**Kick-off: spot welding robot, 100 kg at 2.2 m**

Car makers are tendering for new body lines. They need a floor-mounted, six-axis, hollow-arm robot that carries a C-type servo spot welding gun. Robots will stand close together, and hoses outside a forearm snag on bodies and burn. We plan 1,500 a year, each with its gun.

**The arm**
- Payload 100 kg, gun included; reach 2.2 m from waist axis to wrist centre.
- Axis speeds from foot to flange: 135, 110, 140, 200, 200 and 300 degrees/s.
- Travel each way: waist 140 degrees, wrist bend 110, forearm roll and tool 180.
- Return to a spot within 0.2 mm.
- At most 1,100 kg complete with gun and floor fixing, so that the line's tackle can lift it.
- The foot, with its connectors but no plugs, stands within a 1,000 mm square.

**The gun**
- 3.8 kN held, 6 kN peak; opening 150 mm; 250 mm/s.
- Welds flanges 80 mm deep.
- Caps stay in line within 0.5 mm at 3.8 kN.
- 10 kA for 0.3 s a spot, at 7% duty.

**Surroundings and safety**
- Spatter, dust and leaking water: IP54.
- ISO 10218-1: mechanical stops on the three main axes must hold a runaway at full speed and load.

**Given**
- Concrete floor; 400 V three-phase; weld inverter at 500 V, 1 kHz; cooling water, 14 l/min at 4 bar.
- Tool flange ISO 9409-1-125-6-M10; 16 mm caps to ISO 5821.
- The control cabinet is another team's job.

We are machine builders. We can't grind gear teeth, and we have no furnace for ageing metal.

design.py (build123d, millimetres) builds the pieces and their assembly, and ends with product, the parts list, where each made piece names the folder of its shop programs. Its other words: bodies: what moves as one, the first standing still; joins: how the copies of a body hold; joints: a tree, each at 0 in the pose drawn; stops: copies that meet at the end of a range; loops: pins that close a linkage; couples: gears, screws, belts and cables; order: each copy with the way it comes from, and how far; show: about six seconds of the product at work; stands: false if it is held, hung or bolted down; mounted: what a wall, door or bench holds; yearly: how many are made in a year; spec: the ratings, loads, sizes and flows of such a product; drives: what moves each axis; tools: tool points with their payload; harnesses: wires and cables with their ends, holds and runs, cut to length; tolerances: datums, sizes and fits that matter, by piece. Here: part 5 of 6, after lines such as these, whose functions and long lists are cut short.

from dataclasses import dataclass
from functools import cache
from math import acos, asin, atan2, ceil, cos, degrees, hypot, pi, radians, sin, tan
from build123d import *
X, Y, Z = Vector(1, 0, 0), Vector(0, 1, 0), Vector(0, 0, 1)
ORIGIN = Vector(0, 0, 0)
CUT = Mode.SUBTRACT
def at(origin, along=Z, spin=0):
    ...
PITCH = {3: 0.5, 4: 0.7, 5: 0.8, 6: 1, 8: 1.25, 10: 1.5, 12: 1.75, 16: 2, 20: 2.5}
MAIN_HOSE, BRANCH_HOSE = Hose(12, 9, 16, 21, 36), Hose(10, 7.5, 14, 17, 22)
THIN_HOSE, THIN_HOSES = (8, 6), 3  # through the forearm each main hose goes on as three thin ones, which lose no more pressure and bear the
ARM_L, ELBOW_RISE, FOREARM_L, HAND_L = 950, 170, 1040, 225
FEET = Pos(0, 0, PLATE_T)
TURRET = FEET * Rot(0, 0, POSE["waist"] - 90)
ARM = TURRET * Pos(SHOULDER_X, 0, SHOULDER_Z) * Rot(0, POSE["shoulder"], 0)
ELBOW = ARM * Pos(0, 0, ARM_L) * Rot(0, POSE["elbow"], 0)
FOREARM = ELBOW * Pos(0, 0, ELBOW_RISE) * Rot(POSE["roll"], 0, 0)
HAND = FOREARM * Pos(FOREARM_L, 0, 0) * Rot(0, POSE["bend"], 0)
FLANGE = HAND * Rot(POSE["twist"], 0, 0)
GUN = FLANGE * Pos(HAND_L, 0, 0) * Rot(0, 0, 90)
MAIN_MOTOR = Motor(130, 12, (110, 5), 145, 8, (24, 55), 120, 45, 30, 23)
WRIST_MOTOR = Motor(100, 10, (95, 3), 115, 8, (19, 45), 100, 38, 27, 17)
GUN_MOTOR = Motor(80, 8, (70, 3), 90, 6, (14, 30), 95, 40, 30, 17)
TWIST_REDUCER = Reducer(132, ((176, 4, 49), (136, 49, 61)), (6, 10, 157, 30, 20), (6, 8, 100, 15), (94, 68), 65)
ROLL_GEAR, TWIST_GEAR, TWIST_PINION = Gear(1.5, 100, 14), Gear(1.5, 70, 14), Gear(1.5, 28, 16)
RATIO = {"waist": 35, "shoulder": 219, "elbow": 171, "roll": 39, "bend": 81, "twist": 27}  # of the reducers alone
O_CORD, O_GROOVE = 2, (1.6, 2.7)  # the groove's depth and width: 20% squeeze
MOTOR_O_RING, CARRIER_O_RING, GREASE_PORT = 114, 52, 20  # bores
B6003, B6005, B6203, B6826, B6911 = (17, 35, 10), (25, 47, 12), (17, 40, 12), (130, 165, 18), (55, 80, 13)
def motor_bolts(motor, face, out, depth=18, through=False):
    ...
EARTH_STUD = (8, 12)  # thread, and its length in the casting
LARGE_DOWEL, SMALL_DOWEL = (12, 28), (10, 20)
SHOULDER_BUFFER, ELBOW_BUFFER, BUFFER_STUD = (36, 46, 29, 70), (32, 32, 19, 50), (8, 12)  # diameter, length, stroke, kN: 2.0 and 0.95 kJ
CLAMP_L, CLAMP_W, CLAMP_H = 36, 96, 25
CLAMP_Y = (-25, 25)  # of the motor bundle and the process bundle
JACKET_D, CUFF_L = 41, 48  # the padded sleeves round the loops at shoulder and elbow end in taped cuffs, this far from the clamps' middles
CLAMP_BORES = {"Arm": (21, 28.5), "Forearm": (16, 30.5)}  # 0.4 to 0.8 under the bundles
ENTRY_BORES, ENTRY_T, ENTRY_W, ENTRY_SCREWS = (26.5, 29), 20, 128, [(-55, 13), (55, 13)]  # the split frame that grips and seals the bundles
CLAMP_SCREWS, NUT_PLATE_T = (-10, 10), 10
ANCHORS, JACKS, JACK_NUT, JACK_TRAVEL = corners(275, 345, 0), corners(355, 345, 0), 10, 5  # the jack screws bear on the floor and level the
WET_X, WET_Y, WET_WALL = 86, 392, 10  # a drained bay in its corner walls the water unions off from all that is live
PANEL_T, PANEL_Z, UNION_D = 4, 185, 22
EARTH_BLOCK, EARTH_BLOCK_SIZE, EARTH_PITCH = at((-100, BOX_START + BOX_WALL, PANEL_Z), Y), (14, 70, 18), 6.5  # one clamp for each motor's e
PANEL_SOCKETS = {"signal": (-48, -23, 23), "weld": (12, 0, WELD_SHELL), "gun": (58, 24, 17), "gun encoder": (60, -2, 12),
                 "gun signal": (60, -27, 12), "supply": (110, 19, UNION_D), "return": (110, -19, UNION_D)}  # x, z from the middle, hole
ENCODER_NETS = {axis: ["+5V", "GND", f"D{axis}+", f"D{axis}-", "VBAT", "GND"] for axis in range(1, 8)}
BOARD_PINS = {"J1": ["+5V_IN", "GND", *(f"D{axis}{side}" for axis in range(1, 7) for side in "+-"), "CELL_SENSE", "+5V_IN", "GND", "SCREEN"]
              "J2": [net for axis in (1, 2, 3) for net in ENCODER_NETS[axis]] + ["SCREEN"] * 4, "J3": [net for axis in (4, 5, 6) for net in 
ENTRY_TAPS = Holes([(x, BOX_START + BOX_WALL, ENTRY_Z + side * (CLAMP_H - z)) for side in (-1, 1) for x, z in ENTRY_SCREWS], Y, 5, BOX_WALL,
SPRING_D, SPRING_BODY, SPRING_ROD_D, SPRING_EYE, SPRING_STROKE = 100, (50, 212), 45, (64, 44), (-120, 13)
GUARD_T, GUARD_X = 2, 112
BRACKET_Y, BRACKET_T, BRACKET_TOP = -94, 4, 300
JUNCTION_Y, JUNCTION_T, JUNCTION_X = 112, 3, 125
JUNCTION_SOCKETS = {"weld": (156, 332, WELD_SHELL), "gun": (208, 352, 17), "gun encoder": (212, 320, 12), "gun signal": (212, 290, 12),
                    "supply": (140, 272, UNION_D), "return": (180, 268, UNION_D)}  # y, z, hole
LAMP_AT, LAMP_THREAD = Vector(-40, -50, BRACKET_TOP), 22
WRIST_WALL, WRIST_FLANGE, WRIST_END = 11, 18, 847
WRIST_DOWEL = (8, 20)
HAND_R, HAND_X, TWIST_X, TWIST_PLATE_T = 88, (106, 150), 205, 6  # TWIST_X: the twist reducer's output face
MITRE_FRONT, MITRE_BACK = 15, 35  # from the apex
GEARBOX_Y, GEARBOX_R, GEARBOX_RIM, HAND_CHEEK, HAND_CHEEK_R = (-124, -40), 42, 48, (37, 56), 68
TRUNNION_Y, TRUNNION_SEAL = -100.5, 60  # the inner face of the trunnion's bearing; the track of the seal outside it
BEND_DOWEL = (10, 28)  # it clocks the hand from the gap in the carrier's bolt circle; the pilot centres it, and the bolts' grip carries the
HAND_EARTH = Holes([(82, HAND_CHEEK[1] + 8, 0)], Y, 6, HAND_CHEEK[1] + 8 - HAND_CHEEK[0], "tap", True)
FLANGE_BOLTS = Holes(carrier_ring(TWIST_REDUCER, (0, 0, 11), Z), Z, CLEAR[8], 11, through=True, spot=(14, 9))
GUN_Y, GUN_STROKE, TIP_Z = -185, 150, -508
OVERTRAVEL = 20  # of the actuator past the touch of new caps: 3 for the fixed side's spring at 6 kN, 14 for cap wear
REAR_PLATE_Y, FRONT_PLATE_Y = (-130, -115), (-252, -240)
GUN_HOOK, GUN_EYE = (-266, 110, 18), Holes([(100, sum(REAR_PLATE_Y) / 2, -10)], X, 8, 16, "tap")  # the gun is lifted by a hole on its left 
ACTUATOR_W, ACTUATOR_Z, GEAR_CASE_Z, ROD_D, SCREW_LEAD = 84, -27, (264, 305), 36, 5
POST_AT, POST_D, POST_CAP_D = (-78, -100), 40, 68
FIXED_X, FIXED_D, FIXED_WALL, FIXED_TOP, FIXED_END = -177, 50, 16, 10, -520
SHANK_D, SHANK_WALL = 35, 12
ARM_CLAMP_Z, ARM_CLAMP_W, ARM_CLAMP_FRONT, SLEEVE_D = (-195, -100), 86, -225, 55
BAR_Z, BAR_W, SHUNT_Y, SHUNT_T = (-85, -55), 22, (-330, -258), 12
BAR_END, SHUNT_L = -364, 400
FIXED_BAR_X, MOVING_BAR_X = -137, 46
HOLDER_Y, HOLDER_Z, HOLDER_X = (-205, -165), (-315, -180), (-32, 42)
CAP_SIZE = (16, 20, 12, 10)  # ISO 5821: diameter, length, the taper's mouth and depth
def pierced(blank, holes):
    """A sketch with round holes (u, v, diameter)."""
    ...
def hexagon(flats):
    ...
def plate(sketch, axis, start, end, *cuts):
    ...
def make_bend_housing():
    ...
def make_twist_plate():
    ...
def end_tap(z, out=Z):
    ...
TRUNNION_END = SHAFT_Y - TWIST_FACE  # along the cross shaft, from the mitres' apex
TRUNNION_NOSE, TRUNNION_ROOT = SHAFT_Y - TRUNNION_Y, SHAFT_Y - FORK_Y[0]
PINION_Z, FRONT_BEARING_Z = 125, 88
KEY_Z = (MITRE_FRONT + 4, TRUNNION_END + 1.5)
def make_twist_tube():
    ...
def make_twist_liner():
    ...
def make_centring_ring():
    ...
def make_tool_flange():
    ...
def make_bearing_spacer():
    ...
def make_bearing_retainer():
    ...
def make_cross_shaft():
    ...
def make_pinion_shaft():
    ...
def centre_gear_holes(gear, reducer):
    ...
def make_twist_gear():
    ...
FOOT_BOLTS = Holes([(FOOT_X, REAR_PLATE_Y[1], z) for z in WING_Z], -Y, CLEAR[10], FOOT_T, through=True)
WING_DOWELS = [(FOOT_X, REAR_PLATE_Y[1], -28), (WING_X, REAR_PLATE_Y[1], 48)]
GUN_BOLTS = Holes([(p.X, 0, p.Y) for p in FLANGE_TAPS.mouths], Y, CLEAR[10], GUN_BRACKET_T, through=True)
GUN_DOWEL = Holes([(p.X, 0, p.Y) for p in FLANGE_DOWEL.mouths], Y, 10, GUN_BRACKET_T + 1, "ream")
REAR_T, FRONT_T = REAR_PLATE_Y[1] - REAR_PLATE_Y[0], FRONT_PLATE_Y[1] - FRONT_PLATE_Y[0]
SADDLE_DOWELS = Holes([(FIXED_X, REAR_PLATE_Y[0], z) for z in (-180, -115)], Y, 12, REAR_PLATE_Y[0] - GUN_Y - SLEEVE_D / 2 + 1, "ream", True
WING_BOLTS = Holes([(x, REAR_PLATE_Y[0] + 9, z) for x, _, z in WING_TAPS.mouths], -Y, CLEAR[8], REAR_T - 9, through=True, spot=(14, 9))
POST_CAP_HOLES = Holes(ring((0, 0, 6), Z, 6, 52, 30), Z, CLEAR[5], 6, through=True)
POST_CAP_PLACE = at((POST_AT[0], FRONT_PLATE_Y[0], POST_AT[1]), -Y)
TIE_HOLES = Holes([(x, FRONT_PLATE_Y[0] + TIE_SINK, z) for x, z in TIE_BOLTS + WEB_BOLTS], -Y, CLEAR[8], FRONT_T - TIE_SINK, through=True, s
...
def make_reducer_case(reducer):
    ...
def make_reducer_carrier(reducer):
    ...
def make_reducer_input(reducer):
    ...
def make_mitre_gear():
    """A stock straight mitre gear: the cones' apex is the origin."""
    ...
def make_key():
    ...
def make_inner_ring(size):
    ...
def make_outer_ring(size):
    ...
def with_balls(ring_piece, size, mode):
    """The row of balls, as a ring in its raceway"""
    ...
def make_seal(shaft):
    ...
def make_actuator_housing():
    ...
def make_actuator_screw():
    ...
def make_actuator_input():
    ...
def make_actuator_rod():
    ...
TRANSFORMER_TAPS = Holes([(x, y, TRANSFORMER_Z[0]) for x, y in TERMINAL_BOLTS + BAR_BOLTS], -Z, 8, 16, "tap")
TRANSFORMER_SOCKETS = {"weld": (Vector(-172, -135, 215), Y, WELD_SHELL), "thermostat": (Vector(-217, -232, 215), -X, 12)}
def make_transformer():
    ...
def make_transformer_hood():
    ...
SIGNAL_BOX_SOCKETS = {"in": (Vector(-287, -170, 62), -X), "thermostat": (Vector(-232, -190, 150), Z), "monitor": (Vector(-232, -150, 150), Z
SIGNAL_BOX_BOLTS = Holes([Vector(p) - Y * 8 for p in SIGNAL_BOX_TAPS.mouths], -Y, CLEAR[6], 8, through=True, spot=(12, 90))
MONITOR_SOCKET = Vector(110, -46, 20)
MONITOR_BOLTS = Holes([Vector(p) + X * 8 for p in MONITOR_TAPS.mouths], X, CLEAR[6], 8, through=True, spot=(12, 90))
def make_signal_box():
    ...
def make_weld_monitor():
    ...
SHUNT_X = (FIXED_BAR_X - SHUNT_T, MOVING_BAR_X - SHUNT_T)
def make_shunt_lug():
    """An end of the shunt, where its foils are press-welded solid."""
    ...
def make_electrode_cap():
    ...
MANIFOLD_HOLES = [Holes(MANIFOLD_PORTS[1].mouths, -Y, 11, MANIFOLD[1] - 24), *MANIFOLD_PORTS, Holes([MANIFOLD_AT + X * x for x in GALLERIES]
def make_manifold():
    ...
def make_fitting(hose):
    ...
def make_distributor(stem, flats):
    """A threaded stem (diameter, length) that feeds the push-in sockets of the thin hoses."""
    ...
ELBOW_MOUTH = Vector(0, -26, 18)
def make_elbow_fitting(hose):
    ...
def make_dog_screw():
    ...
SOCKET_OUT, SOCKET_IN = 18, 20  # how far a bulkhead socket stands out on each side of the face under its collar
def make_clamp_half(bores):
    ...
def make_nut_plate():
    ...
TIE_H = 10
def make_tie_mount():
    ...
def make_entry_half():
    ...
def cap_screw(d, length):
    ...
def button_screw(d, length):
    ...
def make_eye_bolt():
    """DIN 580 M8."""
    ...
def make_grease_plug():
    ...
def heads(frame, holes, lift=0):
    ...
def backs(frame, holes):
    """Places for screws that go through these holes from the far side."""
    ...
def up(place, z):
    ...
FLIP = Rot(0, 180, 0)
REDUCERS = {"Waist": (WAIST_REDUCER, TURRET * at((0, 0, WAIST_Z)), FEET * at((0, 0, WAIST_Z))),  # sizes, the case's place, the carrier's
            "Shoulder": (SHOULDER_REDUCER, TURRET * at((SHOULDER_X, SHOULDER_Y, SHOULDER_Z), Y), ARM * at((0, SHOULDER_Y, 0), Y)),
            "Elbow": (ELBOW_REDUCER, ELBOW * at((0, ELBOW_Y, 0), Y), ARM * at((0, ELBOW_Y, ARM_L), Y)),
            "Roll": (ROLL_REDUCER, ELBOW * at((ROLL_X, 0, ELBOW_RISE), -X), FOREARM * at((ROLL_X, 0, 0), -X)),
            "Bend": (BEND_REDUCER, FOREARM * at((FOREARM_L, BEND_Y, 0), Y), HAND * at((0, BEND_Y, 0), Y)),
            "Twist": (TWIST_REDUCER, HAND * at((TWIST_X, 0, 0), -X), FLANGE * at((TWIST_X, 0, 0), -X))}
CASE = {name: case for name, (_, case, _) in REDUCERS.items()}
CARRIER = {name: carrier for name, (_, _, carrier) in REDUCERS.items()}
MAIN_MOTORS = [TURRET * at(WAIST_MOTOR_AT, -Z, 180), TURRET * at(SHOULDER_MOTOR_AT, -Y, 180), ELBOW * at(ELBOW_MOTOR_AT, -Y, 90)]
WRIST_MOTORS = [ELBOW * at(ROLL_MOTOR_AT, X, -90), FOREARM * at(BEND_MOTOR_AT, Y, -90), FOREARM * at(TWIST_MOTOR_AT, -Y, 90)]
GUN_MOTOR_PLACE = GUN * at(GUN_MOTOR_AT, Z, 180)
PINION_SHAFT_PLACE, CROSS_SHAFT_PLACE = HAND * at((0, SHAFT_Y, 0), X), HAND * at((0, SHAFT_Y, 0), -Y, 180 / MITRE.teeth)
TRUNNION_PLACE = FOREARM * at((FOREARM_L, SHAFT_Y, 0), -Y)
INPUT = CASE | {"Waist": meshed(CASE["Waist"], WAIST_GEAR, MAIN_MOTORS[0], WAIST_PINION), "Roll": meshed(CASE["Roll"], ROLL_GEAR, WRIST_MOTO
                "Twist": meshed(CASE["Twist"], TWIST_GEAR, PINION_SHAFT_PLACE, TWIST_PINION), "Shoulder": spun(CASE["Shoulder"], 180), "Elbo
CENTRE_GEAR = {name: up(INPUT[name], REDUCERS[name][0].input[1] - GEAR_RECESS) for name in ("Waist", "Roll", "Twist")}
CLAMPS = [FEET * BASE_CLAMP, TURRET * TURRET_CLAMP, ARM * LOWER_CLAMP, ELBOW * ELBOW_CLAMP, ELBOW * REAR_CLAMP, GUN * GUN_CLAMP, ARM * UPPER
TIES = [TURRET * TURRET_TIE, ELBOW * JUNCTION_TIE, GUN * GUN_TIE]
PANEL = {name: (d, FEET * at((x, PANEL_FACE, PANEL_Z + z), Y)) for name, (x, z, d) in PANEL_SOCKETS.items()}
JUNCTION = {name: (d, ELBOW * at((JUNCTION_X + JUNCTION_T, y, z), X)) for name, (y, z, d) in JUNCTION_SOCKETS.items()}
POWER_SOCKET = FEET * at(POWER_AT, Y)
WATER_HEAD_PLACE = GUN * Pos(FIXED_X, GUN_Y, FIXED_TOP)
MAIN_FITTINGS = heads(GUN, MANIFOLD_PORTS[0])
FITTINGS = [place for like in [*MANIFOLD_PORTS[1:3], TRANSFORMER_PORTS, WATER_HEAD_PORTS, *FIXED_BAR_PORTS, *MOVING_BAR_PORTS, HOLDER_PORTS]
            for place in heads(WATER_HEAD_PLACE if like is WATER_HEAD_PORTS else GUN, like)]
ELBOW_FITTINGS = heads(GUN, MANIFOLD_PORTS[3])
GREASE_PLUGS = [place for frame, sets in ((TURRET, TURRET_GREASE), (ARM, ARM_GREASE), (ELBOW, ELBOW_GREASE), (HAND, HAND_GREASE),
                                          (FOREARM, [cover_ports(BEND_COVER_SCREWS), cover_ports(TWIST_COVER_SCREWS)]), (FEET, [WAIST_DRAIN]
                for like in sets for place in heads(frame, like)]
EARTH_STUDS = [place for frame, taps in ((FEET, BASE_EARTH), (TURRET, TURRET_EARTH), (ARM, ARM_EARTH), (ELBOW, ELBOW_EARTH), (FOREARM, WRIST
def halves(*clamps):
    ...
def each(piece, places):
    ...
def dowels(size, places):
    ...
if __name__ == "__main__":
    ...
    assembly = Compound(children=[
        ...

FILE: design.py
        up(TRUNNION_PLACE, TRUNNION_NOSE) * with_balls(make_inner_ring(B6911), B6911, Mode.ADD),  # Trunnion inner ring-1
        up(TRUNNION_PLACE, TRUNNION_NOSE) * with_balls(make_outer_ring(B6911), B6911, CUT),  # Trunnion outer ring-1
        HAND * at((0, GEARBOX_Y[0], 0), Y) * make_seal(TRUNNION_SEAL),  # Trunnion seal-1
        CROSS_SHAFT_PLACE * make_cross_shaft(),  # Cross shaft-1
        *each(make_inner_ring(B6003), [up(CROSS_SHAFT_PLACE, z) for z in (MITRE_BACK, TRUNNION_END - B6003[2])]),  # Cross inner ring

        *each(make_outer_ring(B6003), [up(CROSS_SHAFT_PLACE, z) for z in (MITRE_BACK, TRUNNION_END - B6003[2])]),  # Cross outer ring
        *each(make_mitre_gear(), [CROSS_SHAFT_PLACE, PINION_SHAFT_PLACE]),  # Mitre gear
        *each(make_key(), [*(up(CROSS_SHAFT_PLACE, z) for z in KEY_Z), up(PINION_SHAFT_PLACE, KEY_Z[0])]),  # Key

        HAND * make_bend_housing(),  # Bend housing-1
        *each(button_screw(6, 12), backs(HAND, HAND_EARTH)),  # Earth screw
        PINION_SHAFT_PLACE * make_pinion_shaft(),  # Pinion shaft-1
        PINION_SHAFT_PLACE * make_bearing_spacer(),  # Bearing spacer-1
        PINION_SHAFT_PLACE * make_bearing_retainer(),  # Bearing retainer-1
        *each(make_inner_ring(B6005), [up(PINION_SHAFT_PLACE, z) for z in (FRONT_BEARING_Z, MITRE_BACK)]),  # Pinion inner ring
        *each(make_outer_ring(B6005), [up(PINION_SHAFT_PLACE, z) for z in (FRONT_BEARING_Z, MITRE_BACK)]),  # Pinion outer ring
        HAND * at((HAND_X[1], 0, 0), X) * make_twist_plate(),  # Twist plate-1
        CASE["Twist"] * make_reducer_case(TWIST_REDUCER),  # Twist reducer case-1
        CARRIER["Twist"] * make_reducer_carrier(TWIST_REDUCER),  # Twist reducer carrier-1
        INPUT["Twist"] * make_reducer_input(TWIST_REDUCER),  # Twist reducer input-1
        *each(cap_screw(10, 55), heads(CASE["Twist"], case_bolts(TWIST_REDUCER))),  # Twist case bolt
        *each(cap_screw(8, 25), heads(FLANGE * at((TWIST_X, 0, 0), X), FLANGE_BOLTS)),  # Twist carrier bolt
        CARRIER["Twist"] * make_twist_tube(),  # Twist tube-1
        FLANGE * at((HAND_X[0], 0, 0), -X) * make_twist_liner(),  # Twist liner-1
        CENTRE_GEAR["Twist"] * make_twist_gear(),  # Twist gear-1
        *each(cap_screw(5, 20), heads(CENTRE_GEAR["Twist"], centre_gear_holes(TWIST_GEAR, TWIST_REDUCER))),  # Twist gear screw
        FLANGE * at((TWIST_X, 0, 0), X) * make_tool_flange(),  # Tool flange-1
        *each(make_grease_plug(), GREASE_PLUGS),  # Grease plug

        *each(make_entry_half(), halves(0)),  # Base clamp
        *each(cap_screw(5, 30), heads(FEET, ENTRY_TAPS, ENTRY_T)),  # Entry screw
        *each(make_clamp_half(CLAMP_BORES["Arm"]), halves(1, 2, 3, 6)),  # Arm clamp
        *each(make_clamp_half(CLAMP_BORES["Forearm"]), halves(4, 5, 7)),  # Forearm clamp
        *each(cap_screw(6, 60), [up(c, 2 * CLAMP_H) * Pos(x, 0, 0) for c in CLAMPS[1:] for x in CLAMP_SCREWS]),  # Clamp screw
        up(CLAMPS[3], -BRACKET_T) * make_nut_plate(),  # Nut plate-1
        *each(make_tie_mount(), TIES),  # Tie mount
        *each(cap_screw(5, 12), [up(p, 4) for p in TIES]),  # Tie screw
        up(TIES[1], -JUNCTION_T) * FLIP * plate(pierced(hexagon(8), [(0, 0, 5)]), "z", 0, 4.7),  # Tie nut-1

        GUN * make_gun_bracket(),  # Gun bracket-1
        GUN * at(ORIGIN, -Y) * make_centring_ring(),  # Centring ring-1
        *dowels(SMALL_DOWEL, heads(GUN, GUN_DOWEL, -1)),  # Gun dowel
        *each(cap_screw(10, 30), backs(GUN, GUN_BOLTS)),  # Gun bolt
        GUN * make_rear_plate(),  # Rear plate-1
        *each(make_eye_bolt(), heads(GUN, GUN_EYE)),  # Eye bolt
        *each(cap_screw(8, 20), heads(GUN, WING_BOLTS)),  # Wing bolt
        *each(cap_screw(10, 30), backs(GUN, FOOT_BOLTS)),  # Wing foot bolt
        *dowels(SMALL_DOWEL, [GUN * at(p, Y) for p in WING_DOWELS]),  # Wing dowel
        GUN * make_front_plate(),  # Front plate-1
        *each(cap_screw(8, 130), heads(GUN, TIE_HOLES)),  # Tie bolt
        *each(cap_screw(8, 140), heads(GUN, FRONT_PLATE_HOLES[1], 5)),  # Post bolt
        GUN * at((POST_AT[0], REAR_PLATE_Y[0], POST_AT[1]), -Y) * make_post(),  # Post-1
        GUN * POST_CAP_PLACE * make_post_cap(),  # Post cap-1
        *each(cap_screw(5, 16), heads(GUN * POST_CAP_PLACE, POST_CAP_HOLES)),  # Post cap screw
        GUN * make_transformer(),  # Transformer-1
        GUN * make_transformer_hood(),  # Transformer hood-1
        GUN * make_actuator_housing(),  # Actuator housing-1
        GUN * make_actuator_screw(),  # Actuator screw-1
        GUN * make_actuator_rod(),  # Actuator rod-1
        GUN_MOTOR_PLACE * make_actuator_input(),  # Actuator input-1
        GUN_MOTOR_PLACE * make_stator(GUN_MOTOR),  # Gun motor stator-1
        GUN_MOTOR_PLACE * make_rotor(GUN_MOTOR),  # Gun motor rotor-1
        GUN_MOTOR_PLACE * make_brake(GUN_MOTOR),  # Gun motor brake-1
        GUN_MOTOR_PLACE * make_encoder(GUN_MOTOR),  # Gun motor encoder-1
        *each(cap_screw(6, 16), heads(GUN_MOTOR_PLACE, motor_bolts(GUN_MOTOR, ORIGIN, -Z), GUN_MOTOR.flange)),  # Gun motor bolt
        GUN * make_arm_saddle(),  # Arm saddle-1
        *dowels(LARGE_DOWEL, heads(GUN, SADDLE_DOWELS)),  # Saddle dowel
        *dowels(SMALL_DOWEL, heads(GUN, WEB_DOWEL_HOLES)),  # Web dowel
        GUN * make_arm_cap(),  # Arm cap-1
        GUN * Pos(FIXED_X, GUN_Y, 0) * make_arm_sleeve(),  # Arm sleeve-1
        *each(cap_screw(8, 110), heads(GUN, arm_clamp_holes(ARM_CLAMP_FRONT))),  # Arm bolt
        GUN * make_fixed_arm(),  # Fixed arm-1
        GUN * make_bent_shank(),  # Bent shank-1
        GUN * Pos(ARM_MOUTH_AT) * make_o_ring(SHANK_D + 2 * (O_GROOVE[0] - O_CORD), SHANK_RING_Z),  # Shank O-ring-1
        *each(make_dog_screw(), heads(GUN, DOG_HOLE)),  # Dog screw
        GUN * Pos(ARM_MOUTH_AT) * make_shank_collar(),  # Shank collar-1
        *each(cap_screw(8, 30), heads(GUN * Pos(ARM_MOUTH_AT), COLLAR_BOLTS)),  # Collar bolt
        GUN * Pos(0, GUN_Y, SHANK_PATH[-1][1]) * make_cap_adapter(),  # Cap adapter-1
        WATER_HEAD_PLACE * make_water_head(),  # Water head-1
        GUN * make_fixed_quill(),  # Fixed quill-1
        GUN * make_arm_terminal(),  # Arm terminal-1
        *each(cap_screw(8, 35), heads(GUN, PINCH_BOLT)),  # Pinch bolt
        GUN * make_fixed_bar(),  # Fixed bar-1
        *each(cap_screw(8, 40), heads(GUN, TRANSFORMER_TAPS, BAR_H)),  # Terminal bolt
        *each(make_shunt_lug(), [GUN * Pos(x, 0, 0) for x in SHUNT_X]),  # Shunt lug
        *each(cap_screw(8, 30), heads(GUN, FIXED_BAR_HOLES[1], SHUNT_T) + heads(GUN, MOVING_BAR_HOLES[1], SHUNT_T)),  # Shunt bolt
        GUN * make_moving_bar(),  # Moving bar-1
        *each(cap_screw(8, 55), backs(GUN, HOLDER_HOLES[0])),  # Bar bolt
        GUN * make_electrode_holder(),  # Electrode holder-1
        *each(cap_screw(8, 30), heads(GUN, ROD_BOLT)),  # Rod bolt
        GUN * make_spatter_guard(),  # Spatter guard-1
        *each(cap_screw(5, 10), heads(GUN, SPATTER_TAPS, GUARD_T)),  # Spatter screw
        GUN * at((0, GUN_Y, HOLDER_Z[0]), -Z) * make_shank_socket(),  # Shank socket-1
        GUN * at((0, GUN_Y, SHANK_TOP), -Z) * make_straight_shank(),  # Straight shank-1
        GUN * Pos(0, GUN_Y, 0) * make_moving_quill(),  # Moving quill-1
        *each(make_electrode_cap(), [GUN * at(Vector(0, GUN_Y, TIP_Z) - side * CAP_SIZE[1], side) for side in (Z, -Z)]),  # Electrode cap
        GUN * make_manifold(),  # Manifold-1
        *each(cap_screw(6, 25), heads(GUN, MANIFOLD_HOLES[-1], REAR_T)),  # Manifold screw
        *each(make_distributor((MAIN_HOSE.thread, 7), MAIN_HOSE.flats), MAIN_FITTINGS),  # Main fitting
        *each(make_fitting(BRANCH_HOSE), FITTINGS),  # Hose fitting
        *each(make_elbow_fitting(BRANCH_HOSE), ELBOW_FITTINGS),  # Elbow fitting
        GUN * make_signal_box(),  # Signal box-1
        GUN * make_weld_monitor(),  # Weld monitor-1
        *each(cap_screw(6, 20), heads(GUN, SIGNAL_BOX_BOLTS) + heads(GUN, MONITOR_BOLTS)),  # Box screw
    ])


# ---------------------------------------------------------------- wiring
# All rails come from the cabinet, which is left out; its two-channel stop circuit opens the motor and brake supplies.
#   400 V, three phases from amplifiers 1 to 3, 11 A each (33 A peak), and 4 to 6, 5 A (15 A peak): power socket, motor harness, each motor's power plug
#   24 V from brake outputs 1 to 6, 1 A each, and from the motor contactor for the lamp, 0.13 A: the same way
#   5 V, 0.4 A, and six serial pairs to the servo board: encoder socket, encoder board, each encoder; twisted pairs, with the screens carried through
#   3.6 V from the cell on the encoder board, 0.1 mA: the same cables; while it is changed, a service pack feeds the 5 V in by the encoder socket
#   400 V, 3 A from amplifier 7, its brake output and its encoder input: gun sockets, process bundle, junction plate, gun motor
#   24 V, 0.25 A, and a serial pair to the I/O board: gun signal socket, signal box, and from there the thermostat and the weld monitor
#   500 V, 1 kHz from the weld inverter, 180 A at 7% duty, as 48 A without end: weld socket, process bundle, junction plate, transformer
#   earth: from the power socket's earth contact to the earth block, and from there to each motor by its own core; the weld supply's 22 mm2 core goes by
#          studs on base, turret, lower arm and elbow housing to the transformer, and 16 mm2 go on from the elbow housing to wrist body and bend housing
#   9 V from the transformer's rectifier, 10 kA for 0.3 s a spot: fixed bar, shunt, moving bar, holder, caps, fixed arm and arm terminal
#   water, 14 l/min at 4 bar: 2.4 bar are lost in the main hoses and their unions; 6 l/min go to the transformer and 4 to each cap
def spot(frame, *point):
    return (frame * Pos(*point)).position


def way(frame, along):
    return spot(frame, along) - frame.position


def spots(frame, *points):
    return [spot(frame, *point) for point in points]


WELD_PLUG = "M40 4"


def end(on, by, frame, mouth, out):
    return {"on": on, "by": by, "at": spot(frame, mouth), "out": way(frame, out)} | ({"mm2": 22, "amps": 80} if by == WELD_PLUG else {})


MOTOR_PINS = {23: {"U": 1, "V": 2, "PE": 3, "BRAKE+": 4, "BRAKE-": 5, "W": 6},  # M23 5 + PE: the third place is the leading earth contact
              17: {"U": 1, "V": 2, "PE": 7, "BRAKE+": 4, "BRAKE-": 5, "W": 6}}  # M17 6 + PE: the earth contact is counted last
MOTOR_CORES = {"U": "red", "V": "white", "W": "black", "PE": "green-yellow", "BRAKE+": "brown", "BRAKE-": "blue"}
POWER_EARTH = 41  # the power socket's earth contact, counted after its 40 pins


def power_plug(motor):
    return f"M{motor.socket} {max(MOTOR_PINS[motor.socket].values())}"


def motor_plugs(axis, kind, k, motor, place):
    return {f"{name} {axis}": end(f"{kind} motor stator-{k}", by, place, motor_socket(motor, signal), -Z) | {"keyed": "by the length of its branch"}
            for signal, (name, by) in enumerate((("motor", power_plug(motor)), ("encoder", "M12 8")))}


def hose_end(k):
    return end(f"Hose fitting-{k}", "fitting", FITTINGS[k - 1], Z * BRANCH_HOSE.length, Z)


def main_end(k):
    return end(f"Main fitting-{k}", "fitting", MAIN_FITTINGS[k - 1], Z * MAIN_HOSE.length, Z)


def earth_end(k, frame, out):
    stud = EARTH_STUDS[k - 1]
    return {"on": f"Earth stud-{k}", "by": "ring M8", "at": spot(stud, Z * 5), "out": way(frame, out), "row": way(stud, Z)}


def earth_wires(size, *ends):
    return [["PE", a, b, f"{size} green-yellow flex 600 V"] for a, b in zip(ends, ends[1:])]


SHUNT_STRIPS = (SHUNT_Y[1] - SHUNT_Y[0]) // SHUNT_T


def shunt_end(lug, x):
    return end(lug, "weld", GUN, Vector(x + SHUNT_T / 2, sum(SHUNT_Y) / 2, BAR_Z[0]), -Z) | {"row": way(GUN, Y), "pitch": SHUNT_T}


def elbow_end(k):
    return end(f"Elbow fitting-{k}", "fitting", ELBOW_FITTINGS[k - 1], ELBOW_MOUTH, -Y)


def copies(name, last=1, first=1):
    return [f"{name}-{k}" for k in range(first, last + 1)]


CLAMP_HALVES = [copies("Base clamp", 2), *(copies("Arm clamp", k + 1, k) for k in (1, 3, 5)), copies("Forearm clamp", 2), copies("Forearm clamp", 4, 3),
                copies("Arm clamp", 8, 7), copies("Forearm clamp", 6, 5)]
CLAMP_NAMES = ["base", "turret", "lower", "elbow", "rear", "gun clamp", "upper", "wrist"]


def clamped(bundle, *clamps):
    return {CLAMP_NAMES[k]: {"by": CLAMP_HALVES[k][1], "at": spot(CLAMPS[k], 0, CLAMP_Y[bundle], CLAMP_H), "along": way(CLAMPS[k], X), "after": CLAMP_HALVES[k][1]} for k in clamps}


def tied(k, d):
    return {"tie": f"Tie mount-{k}", "at": spot(TIES[k - 1], 12.5, 0, TIE_H + d / 2), "along": way(TIES[k - 1], X)}


def loose(frame, point, along):
    return {"at": spot(frame, *point), "along": way(frame, along)}


def sleeved(*via):
    return {"via": list(via), "cover": "grey sleeve"}


def cuffs(bundle):
    """Where the padded sleeves end, on the loop's side of each arm clamp."""
    return {f"{CLAMP_NAMES[k]} cuff": loose(CLAMPS[k], (side * CUFF_L, CLAMP_Y[bundle], CLAMP_H), X) for k, side in ((1, 1), (2, -1), (6, 1), (3, -1))}


def jacketed(start, length, *via):
    *points, finish = via
    return [{"via": [start, CUFF_L, f"{start} cuff"], "cover": "tape"},
            {"via": [f"{start} cuff", length, *points, f"{finish} cuff"], "cover": f"grey sleeve {JACKET_D - 1}"},
            {"via": [f"{finish} cuff", CUFF_L, finish], "cover": "tape"}]


def branch(line, *via):
    """Single cores are sheathed wherever they leave the bundle."""
    return {"via": list(via)} | ({"cover": "sleeve"} if line in ("weld", "gun") else {})


def motor_wires(axis):
    motor, size, amps = (MAIN_MOTOR, "2.5 mm2", 11) if axis <= 3 else (WRIST_MOTOR, "0.75 mm2", 5)
    pins = MOTOR_PINS[motor.socket]
    live = [(net, size, amps) for net in "UVW"] + [(net, "0.5 mm2", 1) for net in ("BRAKE+", "BRAKE-")]
    return [[f"{net}{axis}", f"power.{5 * axis - 5 + k}", f"motor {axis}.{pins[net]}", f"{area} {MOTOR_CORES[net]} flex 600 V", load]
            for k, (net, area, load) in enumerate(live, 1)] + earth_wires(size, f"earth.{axis}", f"motor {axis}.{pins['PE']}")


def encoder_cable(axis, source, target):
    slot, colours = (axis - 1) % 3, ("red", "black", "blue", "white", "orange", "grey")
    cores = [[net, str(6 * slot + pin), str(pin), colour, 0.07 if pin < 3 else 0] for pin, (net, colour) in enumerate(zip(ENCODER_NETS[axis], colours), 1)]
    return {"kind": "3x2x0.14 screened twisted-pair robot cable", "d": 5, "from": source, "to": target,
            "cores": cores + [["SCREEN", str(19 + slot if axis < 7 else 8), "8", "screen", 0]]}


def hose(source, target, colour, d=BRANCH_HOSE.d):
    return {"kind": f"{colour} PU hose", "d": d, "from": source, "to": target}


def water_lines(d, count=1):
    return [hose(f"{line} in", f"{line} out", colour, d) for line, colour in (("supply", "blue"), ("return", "green"))] * count


def straight_cable(kind, name, cores):
    return {"kind": kind, "from": f"{name} in", "to": f"{name} out", "cores": [[net, str(pin), str(pin), colour, amps] for pin, (net, colour, amps) in enumerate(cores, 1)]}


BUS_CORES = [("+24V", "brown", 0.25), ("BUS+", "white", 0), ("0V", "blue", 0.25), ("BUS-", "black", 0)]  # IEC 61076-2-101, A-coded
PROCESS_PLUGS = {"weld": WELD_PLUG, "gun": power_plug(GUN_MOTOR), "gun encoder": "M12 8", "gun signal": "M12 4", "supply": "fitting", "return": "fitting"}
PANEL_COPIES = ["Weld socket-1", "Gun socket-1", "Signal socket-1", "Bus socket-1", *copies("Water union", 2)]
JUNCTION_COPIES = ["Weld socket-2", "Gun socket-2", "Signal socket-2", "Bus socket-2", *copies("Water distributor", 2)]
PROCESS_WIRES = [*([net, f"weld in.{pin}", f"weld out.{pin}", "22 mm2 black flex 600 V", 48] for pin, net in enumerate(("WELD U", "WELD V"), 1)),
                 *([net if net == "PE" else f"{net}7", f"gun in.{pin}", f"gun out.{pin}", f"0.5 mm2 {MOTOR_CORES[net]} flex 600 V", {"PE": 0, "BRAKE+": 0.5, "BRAKE-": 0.5}.get(net, 3)]
                   for net, pin in MOTOR_PINS[GUN_MOTOR.socket].items())]
PROCESS_CABLES = [encoder_cable(7, "gun encoder in", "gun encoder out"), straight_cable("4x0.25 screened robot cable", "gun signal", BUS_CORES)]


def socket_backs(sheet, places, names, side):
    """The process lines' ends behind the bulkhead sockets, whose contacts are crimped on."""
    return {f"{line} {side}": end(name, by, places[line][1], -Z * SOCKET_IN, -Z) | ({} if by == "fitting" else {"on": sheet, "drawn": name, "fitted_in_place": True})
            for (line, by), name in zip(PROCESS_PLUGS.items(), names)}


LAID_AFTER = "Wing foot bolt-3"
harnesses = [
    {"name": "Encoder lead", "after": "@panel",
     "ends": {"socket": end("Connector panel-1", "M23 19", PANEL["signal"][1], -Z * SOCKET_IN, -Z) | {"drawn": "Encoder socket-1", "fitted_in_place": True},
              "board": {"board": "Encoder board-1", "ref": "J1"}},
     "runs": [["socket", 205, "board"]],  # all leads in the box have slack, so that hatch and panel come 85 out, and are worked on, with all plugged in
     "cables": [{"kind": "9x2x0.14 screened twisted-pair cable", "from": "socket", "to": "board",
                 "cores": [[net, str(pin), str(pin), {"+5V_IN": "red", "GND": "black", "SCREEN": "screen"}.get(net, "white"), 0.2 if net in ("+5V_IN", "GND") else 0]
                           for pin, net in enumerate(BOARD_PINS["J1"], 1)]}]},
    {"name": "Motor harness", "after": LAID_AFTER,
     "ends": {"power": end("Connector panel-1", f"heavy-duty {POWER_EARTH}", POWER_SOCKET, -Z * 12, -Z) | {"drawn": "Power socket-1", "fitted_in_place": True, "amps": 16},
              "main axes": {"board": "Encoder board-1", "ref": "J2"}, "wrist axes": {"board": "Encoder board-1", "ref": "J3"},
              "earth": end("Earth block-1", "spring", FEET * EARTH_BLOCK, Z * EARTH_BLOCK_SIZE[2], Z) | {"row": Z, "pitch": EARTH_PITCH},
              "elbow earth": earth_end(5, ELBOW, Z), "wrist earth": earth_end(6, FOREARM, -Y),
              "lamp": end("Lamp-1", "screw", ELBOW, LAMP_AT - Z * 14, -Z),
              **{name: plug for k in (1, 2, 3) for name, plug in (motor_plugs(k, "Main", k, MAIN_MOTOR, MAIN_MOTORS[k - 1]) |
                                                                  motor_plugs(k + 3, "Wrist", k, WRIST_MOTOR, WRIST_MOTORS[k - 1])).items()}},
     "holds": clamped(0, 0, 1, 2, 6, 3, 4, 7) | cuffs(0) | {"turret tie": tied(1, 16), "fork": loose(ELBOW, (-5, 62, 335), -Z)},
     "runs": [{"via": ["power", 315, "base"], "cover": "ties"}, ["main axes", 245, "base"], ["wrist axes", 225, "base"], ["base", 170, spot(FEET, -65, 290, PANEL_Z), "earth"],
              {"via": ["base", 600, *spots(FEET, (-18, 130, 145), (0, 60, 130), (8, 21, 215), (8, 21, 385)), *spots(TURRET, (8, 56, 438)), "turret tie"], "cover": "braid"},
              {"via": ["turret tie", 300, *spots(TURRET, (-20, 205, 450), (-70, 190, 545)), "motor 1"], "cover": "braid"},
              ["turret tie", 350, *spots(TURRET, (-30, 225, 450), (-120, 215, 535)), "encoder 1"],
              {"via": ["turret tie", 305, *spots(TURRET, (60, 215, 420), (170, 245, 480)), "motor 2"], "cover": "braid"},
              ["turret tie", 255, *spots(TURRET, (55, 195, 425), (135, 205, 480)), "encoder 2"],
              sleeved("base", 670, *spots(FEET, (-32, 130, 140), (-26, 50, 105), (-19, 6, 215), (-19, 6, 390)), *spots(TURRET, (-45, -40, 455)), "turret"),
              *jacketed("turret", 415, *spots(TURRET, (-5, -230, 425), (35, -255, 520), (90, -240, 620)), "lower"),
              sleeved("lower", 720, *spots(ARM, (-48, -215, 440)), "upper"),
              *jacketed("upper", 460, *spots(ARM, (-45, -255, 1000)), *spots(ELBOW, (5, -215, 140)), "elbow"),
              {"via": ["elbow", 285, *spots(ELBOW, (55, -90, 350), (30, 0, 380)), "fork"], "cover": "braid"},
              {"via": ["fork", 135, *spots(ELBOW, (25, 66, 285)), "motor 4"], "cover": "braid"}, ["fork", 155, *spots(ELBOW, (25, 66, 262)), "encoder 4"],
              {"via": ["fork", 205, *spots(ELBOW, (-20, 20, 245), (-38, -35, 245)), "lamp"], "cover": "braid"},
              {"via": ["fork", 435, *spots(ELBOW, (-20, 80, 180), (-75, 170, 95), (-85, 200, 45)), "motor 3"], "cover": "braid"},
              ["fork", 465, *spots(ELBOW, (-35, 80, 180), (-105, 160, 80), (-100, 190, 5)), "encoder 3"],
              {"via": ["fork", 490, *spots(ELBOW, (-60, 40, 265), (-270, -15, 255), (-290, -33, 195)), "rear"], "cover": "braid"}, ["fork", 255, "elbow earth"],
              {"via": ["rear", 830, *spots(ELBOW, (170, -17, 170), (335, -14, 160)), *spots(FOREARM, (490, -17, 0)), "wrist"], "cover": "braid"},
              {"via": ["wrist", 180, "motor 5"], "cover": "braid"}, ["wrist", 220, "encoder 5"],
              {"via": ["wrist", 180, "motor 6"], "cover": "braid"}, ["wrist", 160, "encoder 6"], ["wrist", 120, "wrist earth"]],
     "wires": [wire for axis in range(1, 7) for wire in motor_wires(axis)] +
              [["LAMP+", "power.31", "lamp.1", "0.5 mm2 yellow flex", 0.13], ["LAMP-", "power.32", "lamp.2", "0.5 mm2 blue flex", 0.13]] +
              earth_wires("2.5 mm2", f"power.{POWER_EARTH}", "earth.7") + earth_wires("16 mm2", "elbow earth.1", "wrist earth.1"),
     "cables": [encoder_cable(axis, "main axes" if axis <= 3 else "wrist axes", f"encoder {axis}") for axis in range(1, 7)]},
    {"name": "Hand earth", "after": LAID_AFTER, "wires": earth_wires("16 mm2", "stud.1", "hand.1"),
     "ends": {"stud": earth_end(6, FOREARM, Y), "hand": end("Earth screw-1", "ring M6", HAND, Vector(HAND_EARTH.mouths[0]) - Y * HAND_EARTH.depth, -X) | {"row": way(HAND, -Y)}},
     "runs": [["stud", 510, *spots(FOREARM, (680, 40, -45), (770, 36, -8), (WRIST_END - 5, 24, 0), (930, 27, 0), (FOREARM_L, 29, 0)), "hand"]]},
    {"name": "Process bundle", "after": LAID_AFTER, "cables": PROCESS_CABLES + water_lines(MAIN_HOSE.d),
     "wires": PROCESS_WIRES + earth_wires("22 mm2", "weld in.4", "base earth.1", "turret earth.1", "arm earth.1", "elbow earth.1", "weld out.4"),
     "ends": socket_backs("Connector panel-1", PANEL, PANEL_COPIES, "in") | socket_backs("Junction plate-1", JUNCTION, JUNCTION_COPIES, "out") | {
         "base earth": earth_end(1, FEET, -X), "turret earth": earth_end(2, TURRET, -X), "arm earth": earth_end(3, ARM, -Z), "elbow earth": earth_end(4, ELBOW, Z)},
     "holds": clamped(1, 0, 1, 2, 6, 3) | cuffs(1),
     "runs": [*(branch(line, f"{line} in", length, *spots(FEET, (x, WET_Y - WET_WALL, PANEL_Z + z)) * (d == UNION_D), "base")
                for (line, (x, z, d)), length in zip(list(PANEL_SOCKETS.items())[1:], (300, 305, 305, 305, 325, 320))),
              ["base", 145, spot(FEET, 50, 270, 195), "base earth"], sleeved("turret", 92, "turret earth"), ["upper", 235, spot(ARM, 25, -190, 790), "arm earth"],
              branch("weld", "elbow", 525, *spots(ELBOW, (85, -85, 345), (10, 10, 345), (10, 45, 220)), "elbow earth"),
              sleeved("base", 955, *spots(FEET, (30, 125, 125), (95, 60, 40), (85, -45, 25), (15, -45, 70), (6, -16, 215), (6, -16, 390)), *spots(TURRET, (-4, -45, 458)), "turret"),
              *jacketed("turret", 375, *spots(TURRET, (45, -225, 425), (85, -265, 510), (135, -240, 605)), "lower"),
              sleeved("lower", 720, *spots(ARM, (2, -215, 440)), "upper"),
              *jacketed("upper", 435, *spots(ARM, (60, -285, 985)), *spots(ELBOW, (90, -210, 140)), "elbow"),
              *(branch(line, "elbow", length, *spots(ELBOW, (100, -80, 345), (65, y - 110, 350), (55, y - 30, z + 10)), f"{line} out")
                for (line, (y, z, _)), length in zip(JUNCTION_SOCKETS.items(), (365, 415, 420, 435, 405, 440)))]},

    {"name": "Forearm bundle", "after": LAID_AFTER, "cables": PROCESS_CABLES + water_lines(THIN_HOSE[0], THIN_HOSES),
     "wires": PROCESS_WIRES + earth_wires("22 mm2", "weld in.4", "weld out.4"),
     "ends": {f"{line} in": end(name, by, JUNCTION[line][1], Z * SOCKET_OUT, Z) for (line, by), name in zip(PROCESS_PLUGS.items(), JUNCTION_COPIES)} | {
         "weld out": end("Transformer hood-1", WELD_PLUG, GUN, *TRANSFORMER_SOCKETS["weld"][:2]) | {"fitted_in_place": True},  # its contacts snap in after threading
         "gun out": end("Gun motor stator-1", PROCESS_PLUGS["gun"], GUN_MOTOR_PLACE, motor_socket(GUN_MOTOR, False), -Z),
         "gun encoder out": end("Gun motor stator-1", "M12 8", GUN_MOTOR_PLACE, motor_socket(GUN_MOTOR, True), -Z),
         "gun signal out": end("Signal box-1", "M12 4", GUN, *SIGNAL_BOX_SOCKETS["in"]), "supply out": main_end(1), "return out": main_end(2)},
     "holds": clamped(1, 4, 7, 5) | {"plate tie": tied(2, 31)},
     "runs": [*(branch(line, f"{line} in", length, *spots(ELBOW, (330, y - 10, z), (420, y - 20, 255), (370, 140, 190)), "plate tie")
                for (line, (y, z, _)), length in zip(JUNCTION_SOCKETS.items(), (420, 560, 495, 450, 450, 440))),
              {"via": ["plate tie", 740, *spots(ELBOW, (-210, 145, 185), (-325, 90, 175)), "rear"], "cover": "sleeve"},
              {"via": ["rear", 832, *spots(ELBOW, (190, 9, 170), (335, 7, 175)), *spots(FOREARM, (490, 9, 0)), "wrist"], "cover": "sleeve"},
              {"via": ["wrist", 894, *spots(FOREARM, (780, -4, 0), (WRIST_END, -6, 0), (FOREARM_L - 30, -6, -30)), *spots(HAND, (110, 0, 0), (HAND_L, 0, 0)),
                       *spots(GUN, (-5, -60, 35)), "gun clamp"], "cover": "sleeve"},
              {"via": ["gun clamp", 270, *spots(GUN, (-55, -50, 235), (-100, 10, 225)), "weld out"], "cover": "sleeve"},
              branch("gun", "gun clamp", 535, *spots(GUN, (-75, -125, 255), (-85, -250, 255), (-70, -315, 140), (-15, -330, 115)), "gun out"),
              ["gun clamp", 480, *spots(GUN, (-65, -130, 248), (-72, -250, 248), (-90, -305, 170), (-55, -325, 132)), "gun encoder out"],
              ["gun clamp", 510, *spots(GUN, (-130, -100, 250), (-290, -125, 215), (-375, -160, 160), (-370, -170, 80)), "gun signal out"],
              ["gun clamp", 315, *spots(GUN, (-55, -100, 255), (15, -120, 280)), "supply out"],
              ["gun clamp", 340, *spots(GUN, (-50, -88, 250), (40, -110, 280)), "return out"]]},
    # The laminated shunt is one stack, 72 x 12, of 100 copper foils 0.1 thick, given as strips side by side. A stroke stresses a foil by about 100 MPa,
    # and 10 kA at 7% duty warm its middle 13 K over the water-cooled bars
    {"name": "Shunt", "runs": [{"via": ["fixed", SHUNT_L, spot(GUN, (sum(SHUNT_X) + SHUNT_T) / 2, sum(SHUNT_Y) / 2, -235), "moving"], "cover": "bonded"}],
     "ends": {side: shunt_end(name, x) for side, name, x in zip(("fixed", "moving"), copies("Shunt lug", 2), SHUNT_X)},
     "cables": [{"kind": "black 1x120 laminated copper foil strip, flex", "d": SHUNT_T, "from": "fixed", "to": "moving", "cores": [["WELD+", str(pin), str(pin), "black", 441]]}
                for pin in range(1, SHUNT_STRIPS + 1)]},
    {"name": "Thermostat lead", "ends": {"in": end("Signal box-1", "M12 4", GUN, *SIGNAL_BOX_SOCKETS["thermostat"]), "out": end("Transformer hood-1", "lead", GUN, *TRANSFORMER_SOCKETS["thermostat"][:2])},
     "runs": [["in", 170, "out"]],
     "cables": [{"kind": "2x0.25 cable", "from": "in", "to": "out", "cores": [["+24V", "1", "1", "brown", 0.01], ["HOT", "4", "2", "black", 0.01]]}]},
    {"name": "Monitor lead", "ends": {"monitor in": end("Signal box-1", "M12 5", GUN, *SIGNAL_BOX_SOCKETS["monitor"]), "monitor out": end("Weld monitor-1", "M12 5", GUN, MONITOR_SOCKET, Y)},
     "runs": [["monitor in", 560, *spots(GUN, (-225, -100, 220), (-150, -30, 140), (30, -10, 115), (105, 35, 60)), "monitor out"]],
     "cables": [straight_cable("4x0.25 screened cable", "monitor", BUS_CORES)]},
    {"name": "Shunt hose", "ends": {"fixed": hose_end(10), "moving": hose_end(11)}, "cables": [hose("fixed", "moving", "green")],
     "runs": [{"via": ["fixed", 345, spot(GUN, (FIXED_BAR_X + MOVING_BAR_X + BAR_W) / 2, BAR_PORT_Y - 8, -220), "moving"], "cover": "white sleeve"}]},
    *({"name": name, "ends": {"source": source, "load": hose_end(k)}, "holds": {"tie": tied(3, BRANCH_HOSE.d)} if "tie" in via else {},
       "runs": [["source", *(spot(GUN, *p) if isinstance(p, tuple) else p for p in via), "load"]], "cables": [hose("source", "load", colour)]}
      for name, source, k, colour, *via in [
          ("Transformer supply", hose_end(1), 5, "red", 490, (52, -305, 155), (20, -345, 95), (-79, -315, 65), (-160, -290, 90), (-205, -275, 160), "tie", 170, (-95, -290, 150), (-68, -300, 122)),
          ("Transformer return", hose_end(2), 6, "red", 600, (75, -305, 150), (25, -325, 90), (-38, -318, 9), (-101, -305, -15), (-146, -300, 43), (-125, -300, 115)),
          ("Fixed arm supply", elbow_end(1), 8, "green", 450, (55, -315, 170), (20, -335, 80), (-60, -322, 25), (-150, -290, 55)),
          ("Fixed arm return", hose_end(7), 9, "green", 175, (-165, -290, 32), (-132, -335, 10)),
          ("Shunt return", elbow_end(2), 12, "green", 520, (90, -400, 175), (75, -470, 50), (60, -450, -50)),
          ("Electrode supply", hose_end(3), 14, "black", 590, (59, -146, -110), (12, -88, -185), (-18, -70, -250)),
          ("Electrode return", hose_end(4), 13, "black", 600, (85, -146, -110), (35, -90, -185), (0, -80, -265))])]


# ---------------------------------------------------------------- the product
CREAM, BLACK, STEEL, COPPER = "#e3e6d2 paint", "#17171b paint", "blackened steel", "#6e4630 copper"
IRON, ALLOY, BAR_ALLOY, GEAR_STEEL, SHEET = "ductile iron", "aluminium A356", "aluminium 6061-T6", "case-hardening steel 16MnCr5", "steel DC01"
# The gun's copper is CuCr1Zr (ISO 5182 A2/2, yield 400 MPa). Arm and shank are bent solution-annealed and sent out to be aged, 3 hours at 480 C.
MADE = {
    (IRON, CREAM): ["Pedestal", "Base", "Turret", "Lower arm", "Elbow housing"],
    (ALLOY, CREAM): ["Wrist body", "Bend housing"], (ALLOY, BLACK): ["Bend cover", "Twist cover"], (BAR_ALLOY, BLACK): ["Barrel"],
    ("mild steel S235", "#4a4a4e paint"): ["Floor plate"], ("mild steel S235", CREAM): ["Keeper", "Twist plate", "Elbow bracket"],
    (SHEET, CREAM): ["Connector panel", "Battery hatch", "Motor guard", "Elbow cap", "Junction plate"], (SHEET, "#e8a500 paint"): ["Spatter guard"],
    ("steel C45", "black steel"): ["End washer", "Waist washer"], ("FR4", "green"): ["Encoder board"],
    (GEAR_STEEL, "steel"): ["Waist gear", "Waist pinion", "Roll gear", "Twist gear", "Wrist pinion", "Wrist wheel", "Tool pinion", "Tool wheel", "Idler", "Pinion shaft"],
    ("steel C45", "steel"): ["Waist tube", "Roll tube", "Twist tube", "Trunnion", "Bearing spacer"], ("steel C45", STEEL): ["Tool flange", "Roll shaft"],
    ("alloy steel 42CrMo4", "steel"): ["Idler pin", "Cross shaft", "Crank pin"], ("alloy steel 42CrMo4", CREAM): ["Anchor pin"],
    ("rubber NBR", "black rubber"): ["Panel gasket", "Hatch gasket"], ("phenolic laminate", "#8a4a22 plastic"): ["Arm sleeve"],
    (BAR_ALLOY, "#5d5651 paint"): ["Gun bracket", "Rear plate", "Front plate", "Post", "Post cap"], (BAR_ALLOY, "aluminium"): ["Arm saddle", "Arm cap", "Centring ring", "Bearing retainer"],
    ("aluminium 7075-T6", "#5d5651 aluminium"): ["Shank collar"], ("acetal (POM)", "white plastic"): ["Cable guide", "Waist liner", "Roll liner", "Twist liner"],
    ("copper", COPPER): ["Fixed arm", "Bent shank", "Cap adapter", "Electrode holder", "Shank socket", "Straight shank"],
    ("copper", "copper"): ["Arm terminal", "Fixed bar", "Moving bar"], ("brass C360", "brass"): ["Manifold", "Water head"],
    ("structural steel S355", CREAM): ["Stop bar", "Tail plate"]}
# Class 12.9, the plated ones 10.9. All are precoated to DIN 267-27, which locks them and seals the holes that break into a grease chamber
SCREWS = {"M20x40": ["Jack screw"], "M20x60": ["Foot bolt"], "M20x55": ["Base bolt"], "M16x55": ["Waist carrier bolt"], "M16x50": ["Shoulder carrier bolt"],
          "M12x45": ["Waist case bolt"], "M12x40": ["Shoulder case bolt"], "M12x50": ["Elbow carrier bolt"], "M10x30": ["Keeper bolt", "Gun bolt", "Wing foot bolt", "Roll carrier bolt"],
          "M10x40": ["Elbow case bolt"], "M10x50": ["Roll case bolt"], "M10x55": ["Twist case bolt"], "M10x65": ["Bend carrier bolt"],
          "M8x16": ["Bracket screw"], "M8x20": ["Wing bolt"], "M8x25": ["Main motor bolt", "Wrist motor bolt", "Twist carrier bolt", "Bend case bolt", "Tail bolt"],
          "M8x30": ["Shunt bolt", "Rod bolt", "Collar bolt"], "M8x35": ["Wrist bolt", "Pinch bolt"], "M8x40": ["Terminal bolt"], "M8x45": ["Stop bar bolt"],
          "M8x55": ["Bar bolt"], "M8x110": ["Arm bolt"], "M8x130": ["Tie bolt"], "M8x140": ["Post bolt"],
          "M6x12": ["Panel screw", "Guard screw"], "M6x16": ["Anchor pin screw", "Gun motor bolt"], "M6x20": ["Box screw"],
          "M6x25": ["Manifold screw"], "M6x30": ["Waist gear screw"], "M6x60": ["Clamp screw"],
          "M5x10": ["Hatch screw", "Elbow cap screw", "Spatter screw"], "M5x12": ["Tie screw", "Earth block screw"], "M5x16": ["Trunnion screw", "Post cap screw"], "M5x20": ["Roll gear screw", "Twist gear screw"],
          "M5x30": ["Entry screw"], "M5x35": ["Cover screw"], "M4x8": ["Socket screw", "Weld socket screw"], "M3x6": ["Board screw"]}
BUTTON_SCREWS = {"M6x12": ["End screw", "Earth screw"], "M4x6": ["Barrel screw"]}
PLATED = ["Foot bolt", "Keeper bolt", "Clamp screw", "Post cap screw", "Elbow cap screw", "Cover screw", "Tie bolt", "Post bolt", "Arm bolt", "Shunt bolt", "Bracket screw", "Anchor pin screw",
          "Barrel screw", "Earth screw", "Earth block screw", "Weld socket screw"]
SOCKET_KINDS = {"Encoder socket": (23, "M23 19-pin bulkhead connector"),
                "Gun socket": (17, "M17 bulkhead connector, 6 pins and earth, 14 A 630 V"), "Signal socket": (12, "M12 8-pin bulkhead connector"),
                "Bus socket": (12, "M12 4-pin bulkhead connector"), "Water union": (UNION_D, "push-in bulkhead union for 12 mm hose")}
MOTOR_KINDS = {"Main": (MAIN_MOTOR, "AC servo motor 5 kW 400 V 15.9 N m 11 A, with 24 V brake and absolute encoder", 16500),
               "Wrist": (WRIST_MOTOR, "AC servo motor 2 kW 400 V 6.4 N m 5 A, with 24 V brake and absolute encoder", 6600),
               "Gun": (GUN_MOTOR, "AC servo motor 1.1 kW 400 V 3.5 N m 3 A, with 24 V brake and absolute encoder", 4000)}
MOTOR_SHARES = {"stator": 0.6, "rotor": 0.22, "brake": 0.14, "encoder": 0.04}
REDUCER_PARTS = ("case", "carrier", "input")
REDUCER_KINDS = {  # N m for 6000 hours at 15 rpm, N m to start and stop, and the parts' grams
    "Waist": (1960, 4900, 22000, 25500, 3600), "Shoulder": (3724, 9310, 15500, 27500, 1000), "Elbow": (2350, 5875, 11500, 17500, 1000),
    "Roll": (600, 1500, 6600, 7000, 1600), "Bend": (600, 1500, 4000, 4700, 200), "Twist": (265, 662, 3600, 3900, 1000)}
ACTUATOR = f"ball screw actuator with 1:1 gearbox, lead {SCREW_LEAD}, stroke {GUN_STROKE + OVERTRAVEL}, 6 kN, insulated rod"
GAS_SPRING = f"nitrogen gas spring balancer 24 kN at 150 bar, rod {SPRING_ROD_D}, stroke {SPRING_STROKE[1] - SPRING_STROKE[0]}, with bearing eyes"
TRANSFORMER = "MFDC weld transformer 90 kVA 500 V, water-cooled, with rectifier and thermostat"


def tapped(*sets):
    return [{"male": False, "d": h.d, "pitch": h.pitch, "from": Vector(p), "to": Vector(p) - h.out * h.depth} for h in sets for p in h.mouths]


def thread(male, d, pitch, start, end):
    return [{"male": male, "d": d, "pitch": pitch, "from": [0, 0, start], "to": [0, 0, end]}]


def unit(name, finish, material, grams, threads=()):
    return {"bought": name, "finish": finish, "material": material, "grams": round(grams), "threads": list(threads)}


pieces = {name: {"folder": name.lower().replace(" ", "_"), "material": material, "finish": finish} for (material, finish), names in MADE.items() for name in names}
pieces |= {name: {"bought": f"{standard} {size}", "finish": "zinc steel" if name in PLATED else STEEL}
           for standard, sizes in (("ISO4762", SCREWS), ("ISO7380", BUTTON_SCREWS)) for size, names in sizes.items() for name in names}
for kind, (motor, name, grams) in MOTOR_KINDS.items():
    for part, share in MOTOR_SHARES.items():
        pieces[f"{kind} motor {part}"] = unit(name, "steel" if part == "rotor" else BLACK, "steel", grams * share, tapped(end_tap(motor.shaft[1])) * (part == "rotor"))
for axis, (torque, peak, *masses) in REDUCER_KINDS.items():
    sizes = REDUCERS[axis][0]
    name = (f"{'hollow ' * bool(sizes.tube)}cycloidal reducer {RATIO[axis.lower()]}:1, {torque} N m at 15 rpm, "
            f"{peak} to start and stop, with main bearings and output seal")
    taps = {"case": tapped(case_bolts(sizes)) if axis == "Bend" else [], "carrier": tapped(carrier_taps(sizes)) * (axis != "Bend"),
            "input": tapped(input_taps(sizes)) * (axis not in ("Shoulder", "Elbow"))}
    for part, grams in zip(REDUCER_PARTS, masses):
        pieces[f"{axis} reducer {part}"] = unit(name, BLACK if part == "case" else "steel", "steel", grams, taps[part])
# Gear covers, wrist motors, trunnion, twist plate and the waist and bend carriers are set in liquid gasket, which has no thickness
O_RING_BORES = {"Motor": MOTOR_O_RING, "Carrier": CARRIER_O_RING, "Waist": 290, "Shoulder": 245, "Elbow": 215, "Roll": 165, "Bend": 142, "Shank": SHANK_D}  # those on pilots are drawn stretched
pieces |= {f"{name} O-ring": unit(f"O-ring {bore}x{O_CORD} NBR 70", "black rubber", "rubber NBR", ceil(bore / 80)) for name, bore in O_RING_BORES.items()}
for name, (d, sold_as) in SOCKET_KINDS.items():
    pieces[name] = unit(sold_as, "nickel", "brass", d * d / 8, thread(True, d, 1, 0, -SOCKET_IN))
    pieces[f"{name} nut"] = unit(f"lock nut M{d}x1", "nickel", "brass", d / 2, thread(False, d, 1, 0, 4))
for name, number in (("Idler", 6203), ("Cross", 6003), ("Pinion", 6005)):
    pieces |= {f"{name} {side} ring": {"bought": f"BEARING {number}"} for side in ("inner", "outer")}
pieces |= {
    **{f"{name} {side} ring": unit(f"sealed ball bearing {number}-2RS", "steel", "steel", grams)  # static ratings 14 and 41 kN
       for name, number, *masses in (("Trunnion", 6911, 80, 105), ("Roll", 6826, 350, 450)) for side, grams in zip(("inner", "outer"), masses)},
    "Weld socket": unit("box-mount connector MIL-DTL-5015 MS3102 32-17, four size 4 contacts for 22 mm2, 80 A 900 V", "nickel", "aluminium", 160),
    "Water distributor": unit("push-in bulkhead distributor, 12 mm hose to three of 8 mm", "nickel", "brass", 110, thread(True, UNION_D, 1, 0, -SOCKET_IN)),
    "Main fitting": unit("push-in distributor M16x1.5 for three 8 mm hoses", "nickel", "brass", 85, thread(True, MAIN_HOSE.thread, 1.5, 0, -7)),
    "Eye bolt": unit("eye bolt DIN 580 M8, yellow zinc", "brass", "steel", 60, thread(True, 8, PITCH[8], 0, -13)),
    "Floor anchor": unit("floor anchor M20 with nut and washer", "zinc steel", "steel", 190), "Foot washer": unit("hardened washer EN 14399-6 M20", "zinc steel", "steel", 22),
    "Jack nut": unit("thin nut ISO 4035 M20", "zinc steel", "steel", 38, thread(False, 20, PITCH[20], 0, JACK_NUT)),
    "Tie nut": {"bought": "ISO4032 M5"}, **{f"{name} dowel": {"bought": "ISO2338 {}x{}".format(*size)} for name, size in
                                            dict(Saddle=LARGE_DOWEL, Foot=LARGE_DOWEL, Gun=SMALL_DOWEL, Wing=SMALL_DOWEL, Web=SMALL_DOWEL, Bend=BEND_DOWEL, Wrist=WRIST_DOWEL).items()},
    "Earth stud": unit("earth stud M8 with toothed collar, and a nut for each of two lugs", "brass", "brass", 28, thread(True, EARTH_STUD[0], PITCH[8], 0, -EARTH_STUD[1])),
    "Earth block": unit("earth terminal block, 7 spring clamps to 4 mm2, on a brass foot", "brass", "brass", 70),
    "Standoff": {"bought": "STANDOFF M3x8"},  # self-clinching, drawn without its head
    "Dog screw": unit("dog point set screw ISO 4028 M10x16", STEEL, "steel", 7, thread(True, 10, PITCH[10], 11, 0)),
    "Key": unit("parallel key DIN 6885 A 5x5x12", "steel", "steel", 2),
    "Power socket": unit("heavy-duty bulkhead connector size 16B, 40 pins and earth, 16 A 500 V, with gasket", "grey paint", "aluminium", 260),
    "Waist seal": unit("shaft seal DIN 3760 80x100x10", "black rubber", "rubber FKM", 45), "Tube seal": unit("shaft seal DIN 3760 65x80x8", "black rubber", "rubber FKM", 25),
    "Trunnion seal": unit("shaft seal DIN 3760 60x80x8", "black rubber", "rubber FKM", 28),
    "Gas spring cylinder": unit(GAS_SPRING, CREAM, "steel", 4800), "Gas spring rod": unit(GAS_SPRING, STEEL, "steel", 5400),
    **{f"{name} buffer": unit("crush buffer {}x{}, steel tube with an M8 stud, {} mm at {} kN".format(*size), "#b8862f paint", "steel", grams,
                              thread(True, BUFFER_STUD[0], PITCH[8], 0, -BUFFER_STUD[1])) for name, size, grams in (("Shoulder", SHOULDER_BUFFER, 130), ("Elbow", ELBOW_BUFFER, 85))},
    "Grommet": unit("sealing grommet for a 12 mm hose, hole 18, wall 10", "black rubber", "rubber EPDM", 4),
    "Lamp": unit("LED beacon 24 V 3 W, yellow", "#f4e600 plastic", "PC", 110, thread(True, LAMP_THREAD, 1, 0, -14)),
